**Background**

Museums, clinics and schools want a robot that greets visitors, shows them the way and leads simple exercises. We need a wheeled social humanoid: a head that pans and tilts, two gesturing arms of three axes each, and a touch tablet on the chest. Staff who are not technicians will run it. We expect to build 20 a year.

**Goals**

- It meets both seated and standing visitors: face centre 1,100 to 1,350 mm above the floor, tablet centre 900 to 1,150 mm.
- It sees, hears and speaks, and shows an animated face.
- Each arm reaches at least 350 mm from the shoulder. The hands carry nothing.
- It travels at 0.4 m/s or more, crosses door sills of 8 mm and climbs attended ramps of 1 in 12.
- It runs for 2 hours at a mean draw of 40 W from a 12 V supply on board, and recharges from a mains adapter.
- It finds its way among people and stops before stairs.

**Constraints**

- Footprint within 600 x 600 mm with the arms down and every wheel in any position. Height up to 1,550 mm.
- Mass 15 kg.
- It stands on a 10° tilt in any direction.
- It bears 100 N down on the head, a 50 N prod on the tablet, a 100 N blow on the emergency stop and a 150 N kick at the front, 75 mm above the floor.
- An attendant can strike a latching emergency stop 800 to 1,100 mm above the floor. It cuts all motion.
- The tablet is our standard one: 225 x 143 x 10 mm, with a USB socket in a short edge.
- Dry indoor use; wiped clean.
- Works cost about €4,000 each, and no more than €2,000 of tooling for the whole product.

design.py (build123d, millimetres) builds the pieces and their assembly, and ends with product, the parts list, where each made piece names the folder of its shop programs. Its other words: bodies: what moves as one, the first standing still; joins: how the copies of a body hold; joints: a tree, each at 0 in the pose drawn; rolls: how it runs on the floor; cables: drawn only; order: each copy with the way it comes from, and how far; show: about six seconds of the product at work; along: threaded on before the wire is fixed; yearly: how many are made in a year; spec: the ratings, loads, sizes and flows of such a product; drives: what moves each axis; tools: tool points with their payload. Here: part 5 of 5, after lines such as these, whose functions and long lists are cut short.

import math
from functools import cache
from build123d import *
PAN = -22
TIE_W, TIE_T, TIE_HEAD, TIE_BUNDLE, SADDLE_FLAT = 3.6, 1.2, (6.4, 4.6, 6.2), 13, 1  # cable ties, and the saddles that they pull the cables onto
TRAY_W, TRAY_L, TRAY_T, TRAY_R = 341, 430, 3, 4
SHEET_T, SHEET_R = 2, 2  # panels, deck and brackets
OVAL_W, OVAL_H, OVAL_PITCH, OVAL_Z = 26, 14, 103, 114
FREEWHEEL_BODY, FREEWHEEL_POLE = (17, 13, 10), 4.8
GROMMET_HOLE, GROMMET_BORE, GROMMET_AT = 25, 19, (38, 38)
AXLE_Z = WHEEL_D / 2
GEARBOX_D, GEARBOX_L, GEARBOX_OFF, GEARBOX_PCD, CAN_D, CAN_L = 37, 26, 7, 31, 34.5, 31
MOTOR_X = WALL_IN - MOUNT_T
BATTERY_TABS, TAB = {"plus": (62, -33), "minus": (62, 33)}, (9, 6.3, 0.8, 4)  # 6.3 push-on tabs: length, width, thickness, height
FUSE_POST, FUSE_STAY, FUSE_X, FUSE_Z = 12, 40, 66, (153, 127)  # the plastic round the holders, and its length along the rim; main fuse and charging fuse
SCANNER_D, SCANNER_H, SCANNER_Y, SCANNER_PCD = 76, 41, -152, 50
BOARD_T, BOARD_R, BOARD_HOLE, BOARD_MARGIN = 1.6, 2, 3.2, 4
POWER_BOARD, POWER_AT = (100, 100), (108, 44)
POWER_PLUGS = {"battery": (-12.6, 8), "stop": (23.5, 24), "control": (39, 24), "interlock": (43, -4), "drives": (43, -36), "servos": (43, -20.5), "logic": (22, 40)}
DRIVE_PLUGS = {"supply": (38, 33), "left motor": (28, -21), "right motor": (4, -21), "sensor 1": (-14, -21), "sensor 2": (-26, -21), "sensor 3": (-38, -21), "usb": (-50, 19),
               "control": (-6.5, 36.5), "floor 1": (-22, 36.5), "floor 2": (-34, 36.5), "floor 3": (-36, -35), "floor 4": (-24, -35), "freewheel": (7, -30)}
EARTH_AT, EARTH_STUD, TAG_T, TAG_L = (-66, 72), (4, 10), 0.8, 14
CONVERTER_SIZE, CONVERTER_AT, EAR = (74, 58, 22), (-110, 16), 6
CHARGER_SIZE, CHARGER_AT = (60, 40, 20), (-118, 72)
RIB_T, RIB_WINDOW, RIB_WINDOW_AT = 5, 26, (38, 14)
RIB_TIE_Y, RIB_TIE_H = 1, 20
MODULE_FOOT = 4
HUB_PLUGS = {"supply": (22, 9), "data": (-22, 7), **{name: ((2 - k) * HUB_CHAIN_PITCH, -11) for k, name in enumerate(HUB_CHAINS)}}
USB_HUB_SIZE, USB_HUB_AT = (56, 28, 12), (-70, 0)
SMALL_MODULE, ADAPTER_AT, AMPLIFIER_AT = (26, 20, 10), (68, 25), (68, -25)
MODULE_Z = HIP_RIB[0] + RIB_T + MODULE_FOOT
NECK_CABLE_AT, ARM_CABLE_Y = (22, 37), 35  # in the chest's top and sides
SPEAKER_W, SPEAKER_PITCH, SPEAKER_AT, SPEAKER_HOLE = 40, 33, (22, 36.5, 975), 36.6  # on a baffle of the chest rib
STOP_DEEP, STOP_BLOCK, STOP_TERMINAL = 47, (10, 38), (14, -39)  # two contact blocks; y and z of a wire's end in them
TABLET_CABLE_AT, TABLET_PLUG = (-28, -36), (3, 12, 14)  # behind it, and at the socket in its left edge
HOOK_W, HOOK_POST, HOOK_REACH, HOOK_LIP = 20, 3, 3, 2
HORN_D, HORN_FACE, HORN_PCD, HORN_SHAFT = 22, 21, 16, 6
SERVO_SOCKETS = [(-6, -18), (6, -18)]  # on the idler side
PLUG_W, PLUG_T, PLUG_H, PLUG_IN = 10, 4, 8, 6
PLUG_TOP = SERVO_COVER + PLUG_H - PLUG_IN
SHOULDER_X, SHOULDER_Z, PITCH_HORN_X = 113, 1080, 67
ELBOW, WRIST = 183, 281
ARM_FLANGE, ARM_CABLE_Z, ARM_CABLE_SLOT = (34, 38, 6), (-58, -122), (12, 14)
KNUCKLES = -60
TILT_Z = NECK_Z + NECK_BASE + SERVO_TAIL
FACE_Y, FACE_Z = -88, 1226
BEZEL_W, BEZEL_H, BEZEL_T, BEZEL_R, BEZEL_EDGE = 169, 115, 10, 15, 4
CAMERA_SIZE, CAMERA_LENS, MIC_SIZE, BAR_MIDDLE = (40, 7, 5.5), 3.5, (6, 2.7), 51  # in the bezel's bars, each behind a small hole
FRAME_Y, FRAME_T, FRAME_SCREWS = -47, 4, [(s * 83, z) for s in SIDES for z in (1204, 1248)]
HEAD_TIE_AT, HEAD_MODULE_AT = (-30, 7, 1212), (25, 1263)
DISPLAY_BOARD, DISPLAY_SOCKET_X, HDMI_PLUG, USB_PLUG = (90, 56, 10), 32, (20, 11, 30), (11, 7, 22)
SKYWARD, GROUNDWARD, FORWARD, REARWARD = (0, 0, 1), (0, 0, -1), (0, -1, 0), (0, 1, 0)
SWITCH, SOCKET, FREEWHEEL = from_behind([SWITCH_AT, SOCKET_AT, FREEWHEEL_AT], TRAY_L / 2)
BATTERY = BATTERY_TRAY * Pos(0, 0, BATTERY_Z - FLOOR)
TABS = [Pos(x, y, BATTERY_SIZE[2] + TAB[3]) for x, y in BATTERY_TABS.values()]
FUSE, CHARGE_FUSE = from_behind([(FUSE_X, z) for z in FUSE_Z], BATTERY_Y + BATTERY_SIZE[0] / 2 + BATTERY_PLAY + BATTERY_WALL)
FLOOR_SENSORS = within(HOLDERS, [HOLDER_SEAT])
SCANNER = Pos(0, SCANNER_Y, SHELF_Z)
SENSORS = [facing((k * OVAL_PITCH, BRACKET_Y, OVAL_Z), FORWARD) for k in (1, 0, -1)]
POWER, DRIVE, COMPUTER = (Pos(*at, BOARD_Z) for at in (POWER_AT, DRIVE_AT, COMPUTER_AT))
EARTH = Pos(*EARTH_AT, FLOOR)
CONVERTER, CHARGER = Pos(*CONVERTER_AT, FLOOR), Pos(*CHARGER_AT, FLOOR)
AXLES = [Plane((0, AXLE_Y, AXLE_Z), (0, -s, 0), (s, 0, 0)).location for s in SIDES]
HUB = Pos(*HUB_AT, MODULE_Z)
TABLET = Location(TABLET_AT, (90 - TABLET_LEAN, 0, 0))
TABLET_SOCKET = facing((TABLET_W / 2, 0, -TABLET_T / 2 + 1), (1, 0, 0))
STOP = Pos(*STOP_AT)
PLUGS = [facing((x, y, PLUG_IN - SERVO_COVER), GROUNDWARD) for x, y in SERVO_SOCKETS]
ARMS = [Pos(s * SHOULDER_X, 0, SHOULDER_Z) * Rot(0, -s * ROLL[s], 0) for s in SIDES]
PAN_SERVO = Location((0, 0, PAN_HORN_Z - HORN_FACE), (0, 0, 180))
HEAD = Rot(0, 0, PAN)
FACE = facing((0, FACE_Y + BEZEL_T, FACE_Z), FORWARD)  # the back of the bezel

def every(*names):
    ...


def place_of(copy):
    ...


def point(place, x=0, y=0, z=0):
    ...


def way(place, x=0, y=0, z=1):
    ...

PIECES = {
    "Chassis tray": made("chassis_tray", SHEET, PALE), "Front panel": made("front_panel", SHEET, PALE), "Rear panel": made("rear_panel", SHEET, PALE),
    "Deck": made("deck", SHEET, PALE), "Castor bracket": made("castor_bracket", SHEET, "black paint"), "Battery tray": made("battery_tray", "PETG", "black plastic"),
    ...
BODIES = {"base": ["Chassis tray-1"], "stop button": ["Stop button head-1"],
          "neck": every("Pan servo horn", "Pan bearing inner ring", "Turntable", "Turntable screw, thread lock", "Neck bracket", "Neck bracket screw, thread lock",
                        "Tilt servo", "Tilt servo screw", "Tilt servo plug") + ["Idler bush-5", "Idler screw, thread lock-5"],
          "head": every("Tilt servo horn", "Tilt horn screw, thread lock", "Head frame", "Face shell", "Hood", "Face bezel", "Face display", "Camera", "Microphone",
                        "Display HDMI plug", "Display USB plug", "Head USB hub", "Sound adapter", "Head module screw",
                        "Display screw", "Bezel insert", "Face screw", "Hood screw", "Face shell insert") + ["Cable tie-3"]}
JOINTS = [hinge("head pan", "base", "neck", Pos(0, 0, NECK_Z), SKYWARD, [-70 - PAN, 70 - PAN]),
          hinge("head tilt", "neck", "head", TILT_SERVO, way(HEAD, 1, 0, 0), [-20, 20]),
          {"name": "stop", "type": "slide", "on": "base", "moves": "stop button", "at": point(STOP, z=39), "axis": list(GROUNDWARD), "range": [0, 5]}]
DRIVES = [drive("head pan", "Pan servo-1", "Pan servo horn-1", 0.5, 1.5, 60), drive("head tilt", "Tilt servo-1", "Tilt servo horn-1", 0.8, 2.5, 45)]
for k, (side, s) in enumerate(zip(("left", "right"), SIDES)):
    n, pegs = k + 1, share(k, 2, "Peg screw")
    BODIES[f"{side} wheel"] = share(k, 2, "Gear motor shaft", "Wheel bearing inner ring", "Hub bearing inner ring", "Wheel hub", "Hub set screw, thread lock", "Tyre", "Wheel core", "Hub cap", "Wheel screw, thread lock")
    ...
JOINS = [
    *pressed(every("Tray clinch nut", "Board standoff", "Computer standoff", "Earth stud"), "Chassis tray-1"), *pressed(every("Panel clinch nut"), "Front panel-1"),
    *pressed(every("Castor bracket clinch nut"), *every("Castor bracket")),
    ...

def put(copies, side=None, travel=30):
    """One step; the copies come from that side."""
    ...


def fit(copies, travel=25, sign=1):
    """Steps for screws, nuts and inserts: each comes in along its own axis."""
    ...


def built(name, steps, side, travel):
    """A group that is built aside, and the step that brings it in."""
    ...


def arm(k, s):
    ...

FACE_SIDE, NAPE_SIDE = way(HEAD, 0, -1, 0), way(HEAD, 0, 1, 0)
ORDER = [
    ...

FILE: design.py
    *built("yoke", put("Yoke-1") + fit(every("Tablet clamp insert", "Tablet pad"), 15), FORWARD, 30), *fit(every("Yoke screw"), 35),
    # The tablet is laid on the pads a little low, and pushed up under the hooks
    {"put": every("Tablet", "Tablet screen"), "path": [way(TABLET, 0, -HOOK_REACH - 1, 0), way(TABLET, z=30)]}, *fit(every("Tablet plug"), 12),
    *put("Tablet clamp-1", way(TABLET, 0, -1, 0), 45), *fit(every("Tablet clamp screw"), 12),
    *built("head frame", put("Head frame-1") + put(every("Head USB hub", "Sound adapter"), NAPE_SIDE, 15) + fit(every("Head module screw"), 15), SKYWARD, 100),
    *fit(every("Tilt horn screw, thread lock")), *fit(["Idler bush-5"]), *fit(["Idler screw, thread lock-5"]),
    *built("face", [*put("Face bezel-1"), *fit(every("Bezel insert")), *put(every("Camera", "Microphone"), NAPE_SIDE), *put("Face shell-1", NAPE_SIDE), *fit(every("Face shell insert"), 10),
                    *put("Face display-1", NAPE_SIDE, 100), *fit(every("Display screw"), 12)], FACE_SIDE, 100),
    *fit(every("Face screw")), *fit(every("Display HDMI plug", "Display USB plug"), 12), {"put": ["Cable tie-3"], "in_place": "tied"}, *put("Hood-1", NAPE_SIDE, 100), *fit(every("Hood screw"), 120),
    *arm(0, 1), *arm(1, -1),
]


# ---------------------------------------------------------------- harness
def cable(d, *corners, finish="black rubber"):
    """A cable along straight runs with round bends. A body's name among the corners holds for those that follow."""
    body, stops = "base", []
    for corner in corners:
        if isinstance(corner, str):
            body = corner
        else:
            stops.append((body, Vector(*corner)))
    runs = [b - a for (_, a), (_, b) in zip(stops, stops[1:])]
    through = [(*stops[0], runs[0])]
    for k, (body, corner) in enumerate(stops[1:-1]):
        before, after = runs[k], runs[k + 1]
        back = min(max(5 * d * math.tan(math.radians(before.get_angle(after)) / 2), 2 * d), before.length * (0.49 if k else 0.9), after.length * (0.49 if k < len(runs) - 2 else 0.9))
        through += [(body, corner - before.normalized() * back, before), (body, corner + after.normalized() * back, after)]
    through.append((*stops[-1], runs[-1]))
    return {"d": d, "finish": finish, "through": [[body, [round(v, 2) for v in at], [round(v, 4) for v in run.normalized()]] for body, at, run in through]}


def rising(board, plugs, name, z, pin=(0, 0)):
    """A plug on a board, or one of its pins, and the corner straight above it."""
    x, y, top = point(board * Pos(*pin), *plugs[name], BOARD_T)
    return [(x, y, top), (x, y, z)]


def falling(*where):
    return rising(*where)[::-1]


def panel_tag(place, x, depth, y):
    """A tag behind the rear panel, and the corner straight before it."""
    tag = point(place, x, 0, -depth)
    return [tag, (tag[0], y, tag[2])]


def trunk(at_deck, x, d, knee, top):
    """Up through a grommet in the deck and the windows of the ribs, and past a saddle on the hip rib."""
    y = RIB_TIE_Y + SADDLE_FLAT + d / 2
    return [(*at_deck, 200), (*at_deck, knee), (x, y, knee + 80), (x, y, top)]


def arm_chain(k, s):
    """One lead to the pitch servo, and one past it to the roll servo and on to the elbow."""
    side, arm_at = ("left", "right")[k], lambda x, y, z: point(ARMS[k], s * x, y, z)
    plug_x, plug_z, (y, z) = s * (PITCH_HORN_X - HORN_FACE - PLUG_TOP), SHOULDER_Z + SERVO_SOCKETS[0][1], (ARM_CABLE_Y, SHOULDER_Z)
    upper, lower = ARM_CABLE_Z
    return [cable(1.5, *rising(HUB, HUB_PLUGS, f"{side} pitch", 790), (s * 25, 16, 830), (s * 25, 16, 1000), (s * 23, 19, 1012), (s * 20.5, 26, 1034), (s * 20.5, 26, plug_z), (s * 20.5, 6, plug_z), (plug_x, 6, plug_z)),
            cable(1.5, *rising(HUB, HUB_PLUGS, f"{side} arm", 790), (s * 28, 16, 830), (s * 39, 18, 926), (s * 42, 20, 1000), (s * 42, y, 1018), (s * 42, y, z), (s * 92, y, z), (s * 92, 64, z - 32),
                  f"{side} upper arm", arm_at(-6, 62, -48), arm_at(-6, 44, -18), arm_at(-6, PLUG_TOP, -18)),
            cable(1.5, f"{side} upper arm", arm_at(6, PLUG_TOP, -18), arm_at(6, 30, -18), arm_at(0, 30, upper + 12), arm_at(0, 0, upper - 6), arm_at(0, 0, lower + 6), arm_at(0, 28, lower - 12), arm_at(-8, 44, -ELBOW + 12),
                  f"{side} forearm", arm_at(-28, 34, -ELBOW - 18), arm_at(-28, 6, -ELBOW - 18), arm_at(-PLUG_TOP, 6, -ELBOW - 18))]


def in_head(*corners):
    return ["head", *(point(HEAD, *corner) for corner in corners)]


def into_head(beside, d, *onward):
    """Through the chest's top and past the neck's mast, round a loop in the hood that pan and tilt draw on, and over a saddle."""
    (x, y), (tie_x, tie_y, tie_z) = NECK_CABLE_AT, HEAD_TIE_AT
    z = tie_z + SADDLE_FLAT + d / 2
    return [(beside - x - 13, 10, 1000), (beside - x - 6, 30, 1016), (beside - x, y, 1045), (beside - x, y, 1108),
            *in_head((beside - x + 2, y, 1135), (beside - x + 2, y, 1170), (tie_x + beside, 62, 1275), (tie_x + beside, tie_y + 22, 1275), (tie_x + beside, tie_y + 22, z), (tie_x + beside, tie_y - 18, z), *onward)]


def stop_wire(k):
    """From one of the stop button's four terminals, round a loop in the waist that lets the lid be lifted, and down beside the servos' supply."""
    (block_side, end, beside), step = ((-1, -1, -5), (-1, 1, -3.4), (1, -1, 3.4), (1, 1, 5))[k], 2 * k
    x, y, z = point(STOP, block_side * STOP_BLOCK[0] / 2, end * STOP_TERMINAL[0], STOP_TERMINAL[1])
    lane, out, grommet = 15 + step, y + end * (11 + k / 2), (GROMMET_AT[0] + beside, GROMMET_AT[1] + 5)
    in_pod = [(x, y, z), (x, out, z), (lane, out, z + 6 + step), (lane, 56, 878), (lane, 30 - step, 878), (lane, 30 - step, 918), (32 + step, 8, 918), (32 + step, 3, 830)]
    return cable(1.5, *in_pod, *trunk(grommet, RIB_WINDOW_AT[0] + beside, 1.5, 330, 790)[::-1], (*grommet, 158 + step), *falling(POWER, POWER_PLUGS, "stop", 158 + step, (2.5 * k - 3.75, 0)), finish="yellow rubber")


def panel_lead(place, x, depth, lane, z):
    """From a tag behind the rear panel, over the battery and past the column, into a loop that lets the panel be laid aside."""
    tag = point(place, x, 0, -depth)
    return [tag, (tag[0], 180, tag[2]), (tag[0], 160, z), (tag[0], 80, z), (lane, 40, z), (lane, -30 - abs(lane), z)]


def floor_lead(k):
    """Under the deck to the column, where it hides nothing more from the scanner, and down to the drive board."""
    sensor, x, y, z = FLOOR_SENSORS[k], 3 * k - 4.5, -20, 238 + 3 * (k % 2)
    start, corner, side = point(sensor, z=-3), point(sensor, z=-40), math.copysign(20, sensor.position.X)
    past = [(side, 60, z), (side, y, z)] if sensor.position.Y > 0 else []
    return cable(2.5, start, corner, *past, (x, y - 20 * bool(past), z) if past else (x, y, z), (x, y, 200 if past else 215), (x, y, 138 + 3 * k), *falling(DRIVE, DRIVE_PLUGS, f"floor {k + 1}", 138 + 3 * k))


# Rails
#   12 V battery, 12 Ah: 20 A fuse beside the battery, main switch, power board. Its minus is bonded to the chassis at one stud.
#   16 to 28 V from a mains adapter, 50 W: socket, charger module (14.4 V, 3 A), 5 A fuse, main fuse. Without a plug the socket is dead.
#   12 V drives, 0.5 A on the flat, 6 A peak: soft-start transistor, relay and 7.5 A fuse on the power board, to the drive board's two DRV8871 bridges.
#   12 V servos, 1 A while it gestures, 11.5 A peak: the same transistor and relay, and a 15 A fuse, to the hub board, which fuses five chains of 2.9 A at most.
#   12 V logic, 2.3 A at most: 5 A fuse and a cut-off that opens at 11.2 V and closes at 12.1 V. It feeds the converter, the relay's coil and the
#   drive board's controller, so a flat battery is parted from every load; the controller reads it and has the computer shut down first.
#   5 V, 8 A: computer, and the USB hub with tablet, head, amplifier and adapter.
# Drives and inputs
#   Gear motors and their encoders: drive board, one six-core cable each. Range sensors: its analogue inputs, and floor sensors: four
#   digital ones, three cores each.
#   Wheel brake: when the drives' rail dies, a relay on the drive board parts both motors from their bridges and shorts them, through two poles of
#   the freewheel switch. With that switch thrown, the robot is wheeled by hand.
#   Servos, with their own drivers and encoders: three-core ribbons; one to each pitch servo, and chained roll to elbow, and pan to tilt.
#   Stop button, two channels: one contact opens the relay's coil, the other the transistor's gate, and each alone cuts drives and servos; the
#   computer stays on. The controller reads the first contact directly. After a reset on the tablet it tries each channel alone, which must
#   leave the rails dead; then it closes the relay without current, and the transistor charges the rails in 3 ms, with about 10 A.
#   Interlock: both channels return through the freewheel switch's third pole and the socket's contact, so nothing moves with the brake released
#   or a plug in, and the servos never see the charging voltage.
#   Scanner, drive board and USB hub: the computer's USB. Face display: its HDMI. The head's own hub: the display's supply, the camera,
#   and the sound adapter with the microphone.
RED_WIRE, TOP = "red rubber", MODULE_Z + USB_HUB_SIZE[2] - 1.5
PLUS, MINUS = (point(BATTERY * tab, -TAB[0]) for tab in TABS)
EARTH_TAG = point(EARTH, 0, TAG_L, 2.1)
FREEWHEEL_TAG, CONVERTER_TOP, CHARGER_TOP = SHEET_T + FREEWHEEL_BODY[2] + 4, CONVERTER_SIZE[2] - 1.5, CHARGER_SIZE[2] - 1.5
MODULE_TOP = FRAME_Y + FRAME_T + MODULE_FOOT + SMALL_MODULE[2] - 1.5
(HEAD_MODULE_X, HEAD_MODULE_Z), BOARD_BACK = HEAD_MODULE_AT, FACE_Y + BEZEL_T + DISPLAY_BOARD[2]
CABLES = [
    cable(3, PLUS, (PLUS[0], 122, PLUS[2]), *panel_tag(FUSE, -4, 40, 122)[::-1], finish=RED_WIRE),
    cable(3, *panel_lead(SWITCH, 10, 26, 28, 163), (FUSE_X + 4, -58, 163), *panel_tag(FUSE, 4, 40, 100)[::-1], finish=RED_WIRE),
    cable(3, *panel_lead(SWITCH, 0, 26, 22, 168), (POWER_AT[0] - 9, -52, 168), *falling(POWER, POWER_PLUGS, "battery", 130, (3.6, 0)), finish=RED_WIRE),
    cable(3, MINUS, (MINUS[0], 126, MINUS[2]), (MINUS[0], 126, 176), (50, 84, 176), *falling(POWER, POWER_PLUGS, "battery", 140, (-3.6, 0))),
    cable(3, MINUS, (MINUS[0], 124, MINUS[2]), (EARTH_TAG[0], 104, MINUS[2]), (EARTH_TAG[0], 104, EARTH_TAG[2]), EARTH_TAG, finish="green rubber"),
    # Charging: socket to charger, charger to its fuse and to the earth stud, that fuse to the main one
    *(cable(2, *panel_lead(SOCKET, x, 20, x - 26, 163), (CHARGER_AT[0] - 15, x - 56, 163), *(point(CHARGER, -15, 4 * x - 8, z) for z in (80, CHARGER_TOP)), finish=colour)
      for x, colour in ((4, RED_WIRE), (0, "black rubber"))),
    cable(3, *(point(CHARGER, 15, -8, z) for z in (CHARGER_TOP, 64)), (-62, -30, 108), (FUSE_X - 4, -30, 108), *panel_tag(CHARGE_FUSE, -4, 40, 100)[::-1], finish=RED_WIRE),
    cable(2, *(point(CHARGER, 15, 8, z) for z in (CHARGER_TOP, 40)), (EARTH_TAG[0] - 4, 100, 84), (EARTH_TAG[0], 100, EARTH_TAG[2]), EARTH_TAG),
    cable(3, *panel_tag(CHARGE_FUSE, 4, 40, 120), *panel_tag(FUSE, 4, 40, 120)[::-1], finish=RED_WIRE),
    # Interlock: power board, freewheel switch, the socket's contact, and back from its sleeve; then the brake's four cores
    cable(1.5, *panel_lead(FREEWHEEL, FREEWHEEL_POLE, FREEWHEEL_TAG, -30, 170), (130, -60, 150), *falling(POWER, POWER_PLUGS, "interlock", 120, (-1.25, 0)), finish="yellow rubber"),

    cable(1.5, *panel_tag(FREEWHEEL * Pos(0, FREEWHEEL_POLE), FREEWHEEL_POLE, FREEWHEEL_TAG, 187), *panel_tag(SOCKET, -4, 20, 187)[::-1], finish="yellow rubber"),
    cable(1.5, *panel_lead(SOCKET, 0, 20, -26, 170), (134, -56, 150), *falling(POWER, POWER_PLUGS, "interlock", 120, (1.25, 0)), finish="yellow rubber"),
    cable(4, *panel_lead(FREEWHEEL, -FREEWHEEL_POLE / 2, FREEWHEEL_TAG, -50, 158), (-50, -100, 120), *falling(DRIVE, DRIVE_PLUGS, "freewheel", 120)),
    *(stop_wire(k) for k in range(4)),
    cable(4, *rising(POWER, POWER_PLUGS, "drives", 95), *falling(DRIVE, DRIVE_PLUGS, "supply", 95)),
    cable(3.5, *rising(POWER, POWER_PLUGS, "control", 102), *falling(DRIVE, DRIVE_PLUGS, "control", 102)),
    cable(4, *rising(POWER, POWER_PLUGS, "logic", 90), (62, -24, 90), (CONVERTER_AT[0] + 18, -24, 90), *(point(CONVERTER, 18, 0, z) for z in (46, CONVERTER_TOP))),
    cable(3.5, *(point(CONVERTER, -18, -14, z) for z in (CONVERTER_TOP, 56)), point(COMPUTER, -31, 51, 49), point(COMPUTER, -31, 51, 3.2), point(COMPUTER, -31, 29, 3.2)),
    *(cable(4, point(AXLES[k], 0, -GEARBOX_OFF - 15, MOTOR_X - 63), point(AXLES[k], 0, -55, MOTOR_X - 63), *falling(DRIVE, DRIVE_PLUGS, f"{side} motor", AXLE_Z + 55)) for k, side in enumerate(("left", "right"))),
    *(cable(2.5, point(sensor, z=-3), point(sensor, z=-85), *falling(DRIVE, DRIVE_PLUGS, f"sensor {k + 1}", OVAL_Z)) for k, sensor in enumerate(SENSORS)),
    *(floor_lead(k) for k in range(4)),
    cable(3.5, point(SCANNER, 0, SCANNER_D / 2, 8), point(SCANNER, 0, 78, 8), point(COMPUTER, 75, -19, 13), point(COMPUTER, 44.5, -19, 13)),
    cable(3.5, point(COMPUTER, 44.5, -19, 5), point(COMPUTER, 90, -19, 5), point(DRIVE, -75, DRIVE_PLUGS["usb"][1], 5), point(DRIVE, *DRIVE_PLUGS["usb"], 4)),
    cable(5, *rising(POWER, POWER_PLUGS, "servos", 168), (*GROMMET_AT, 168), *trunk(GROMMET_AT, 38, 5, 330, 800)[1:], *falling(HUB, HUB_PLUGS, "supply", 800)),
    cable(3.5, point(COMPUTER, 44.5, -1, 13), point(COMPUTER, 71, -1, 13), point(COMPUTER, 71, -1, 112), (-34, 35, 163), *trunk((-34, 35), -41.7, 3.5, 300, 790), (-70, 10, 790), (-70, 10, TOP)),
    cable(3.5, *(point(CONVERTER, -18, 12, z) for z in (CONVERTER_TOP, 121)), (-38, 43, 165), *trunk((-38, 43), -38.2, 3.5, 345, 797), (-76, 18, 797), (-76, 18, TOP)),
    cable(4, point(COMPUTER, -16, 29, 3.2), point(COMPUTER, -16, 52, 3.2), point(COMPUTER, -16, 52, 112), (-42, 35, 163), *trunk((-42, 35), -34.4, 4, 325, 790), (-32, 10, 830),
          *into_head(-2.3, 4, (-DISPLAY_SOCKET_X, -26, FACE_Z), (-DISPLAY_SOCKET_X, BOARD_BACK + HDMI_PLUG[2], FACE_Z))),
    cable(3, (-64, -10, TOP), (-64, -10, 792), (-26, 8, 826), *into_head(2.2, 3, (-HEAD_MODULE_X - 6, -11, HEAD_MODULE_Z), (-HEAD_MODULE_X - 6, MODULE_TOP, HEAD_MODULE_Z))),
    cable(3, (-64, -18, TOP), (-64, -18, 790), (-28, -13.4, 826), *(point(TABLET, *TABLET_CABLE_AT, z) for z in (-70, -28)), point(TABLET, 60, TABLET_CABLE_AT[1], -28),
          *(point(TABLET * TABLET_SOCKET, 0, y, TABLET_PLUG[0] / 2) for y in (-26, 3 - TABLET_PLUG[2]))),
    cable(3, (-76, -10, TOP), (-76, -10, 790), (-45, -40, 790), (45, -40, 790), (68, 18.5, 790), (68, 18.5, TOP - 2)),
    cable(3, (-76, -18, TOP), (-76, -18, 780), (-40, -50, 780), (40, -50, 780), (68, -31.5, 780), (68, -31.5, TOP - 2)),
    cable(1.5, (68, 31.5, TOP - 2), (68, 31.5, 778), (30, 62, 778), *falling(HUB, HUB_PLUGS, "data", 778)),
    cable(3, (64, -18.5, TOP - 2), (64, -18.5, 790), (28, -12, 826), (30, 8, 940), (30, 8, SPEAKER_AT[2]), (30, SPEAKER_AT[1] - 18, SPEAKER_AT[2])),
    cable(3, (72, -18.5, TOP - 2), (72, -18.5, 795), (50, -32, 800), (-38, -32, 800), (-38, -4, 806), (-28, 0, 836), (-28, 0, SPEAKER_AT[2]), (-28, SPEAKER_AT[1] - 18, SPEAKER_AT[2])),
    *arm_chain(0, 1), *arm_chain(1, -1),
    cable(1.5, *rising(HUB, HUB_PLUGS, "neck", 795), (-24, 14, 830), (-24, 14, 1000), (-24, 18, 1030), (-6, 18, 1030), point(PAN_SERVO * PLUGS[1], z=PLUG_H)),
    cable(1.5, point(PAN_SERVO * PLUGS[0], z=PLUG_H), (6, 18, 1038), (11, 41, 1038), (11, 41, 1004), (*NECK_CABLE_AT, 1004), (*NECK_CABLE_AT, 1116),  # the loop feeds the pan
          "neck", point(HEAD, 24.5, 32, TILT_Z - 18), point(HEAD, 24.5, 6, TILT_Z - 18), point(HEAD, PLUG_TOP, 6, TILT_Z - 18)),
    # In the head: camera to hub, hub to sound adapter, hub to display, microphone to sound adapter
    cable(1.5, "head", *(point(HEAD * FACE, 0, BAR_MIDDLE - 1.5, z) for z in (0, -12)),
          *in_head((0, -52, 1279), (6 - HEAD_MODULE_X, -18, 1279), (6 - HEAD_MODULE_X, -18, HEAD_MODULE_Z + 5), (6 - HEAD_MODULE_X, MODULE_TOP, HEAD_MODULE_Z + 5))),
    cable(2.5, *in_head(*((x, y, HEAD_MODULE_Z) for x, y in ((6 - HEAD_MODULE_X, MODULE_TOP), (6 - HEAD_MODULE_X, -14), (HEAD_MODULE_X + 6, -14), (HEAD_MODULE_X + 6, MODULE_TOP))))),
    cable(2.5, *in_head((6 - HEAD_MODULE_X, MODULE_TOP, HEAD_MODULE_Z - 5), (6 - HEAD_MODULE_X, -18, HEAD_MODULE_Z - 5), (DISPLAY_SOCKET_X, -18, 1250), (DISPLAY_SOCKET_X, -18, FACE_Z),
                        (DISPLAY_SOCKET_X, BOARD_BACK + USB_PLUG[2], FACE_Z))),
    cable(1.5, "head", *(point(HEAD * FACE, 0, 1.5 - BAR_MIDDLE, z) for z in (0, -19)),
          *in_head((0, -59, 1208), (HEAD_MODULE_X - 6, -23, 1208), (HEAD_MODULE_X - 6, -23, HEAD_MODULE_Z), (HEAD_MODULE_X - 6, MODULE_TOP, HEAD_MODULE_Z))),
]

product = {
    "name": "Social humanoid service robot",
    "yearly": 20,
    "pieces": PIECES,
    "bodies": BODIES,
    "joins": JOINS,
    "joints": JOINTS,
    "drives": DRIVES,
    "rolls": {"along": list(FORWARD), "wheels": [[f"{side} {joint}", f"{tread}-{k + 1}"] for joint, tread in (("wheel", "Tyre"), ("castor wheel", "Castor wheel")) for k, side in enumerate(("left", "right"))]},
    "tools": [{"on": hand, "at": point(place_of(hand), z=KNUCKLES), "payload_kg": 0} for hand in every("Left hand", "Right hand")],  # the hands only gesture
    "cables": CABLES,
    "order": ORDER,
    "show": [{"move": {"roll": 450, "head pan": -PAN}, "seconds": 1.4},
             {"move": {"head tilt": 15, "left shoulder roll": 22, "right shoulder roll": 24}, "seconds": 0.6},
             {"move": {"head tilt": -8, "right shoulder pitch": 105, "right elbow": 70, "left shoulder pitch": 25, "left elbow": 60}, "seconds": 1.8},
             {"move": {"right shoulder roll": 50, "right elbow": 40}, "seconds": 0.5},
             {"move": {"right shoulder roll": 24, "right elbow": 75}, "seconds": 0.5},
             {"move": {"head pan": 65, "head tilt": 0, "left shoulder roll": 55, "left shoulder pitch": 60, "left elbow": 15, "right shoulder pitch": 30}, "seconds": 1.3}],
    "spec": {"grams": 15000, "volts": 12, "watts": 40, "run_hours": 2,
             # A hand leans on the head, prods the tablet, and strikes the stop button; a foot meets the front panel.
             "loads": [{"on": "Hood-1", "newtons": 100, "way": list(GROUNDWARD), "at": point(HEAD, 0, 10, 1325)},
                       {"on": "Tablet-1", "newtons": 50, "way": way(TABLET, z=-1), "at": point(TABLET, 80, 45)},
                       {"on": "Stop button body-1", "newtons": 100, "way": list(GROUNDWARD), "at": point(STOP, z=11)},
                       {"on": "Front panel-1", "newtons": 150, "way": list(REARWARD), "at": [0, -TRAY_L / 2, AXLE_Z]}]},
}
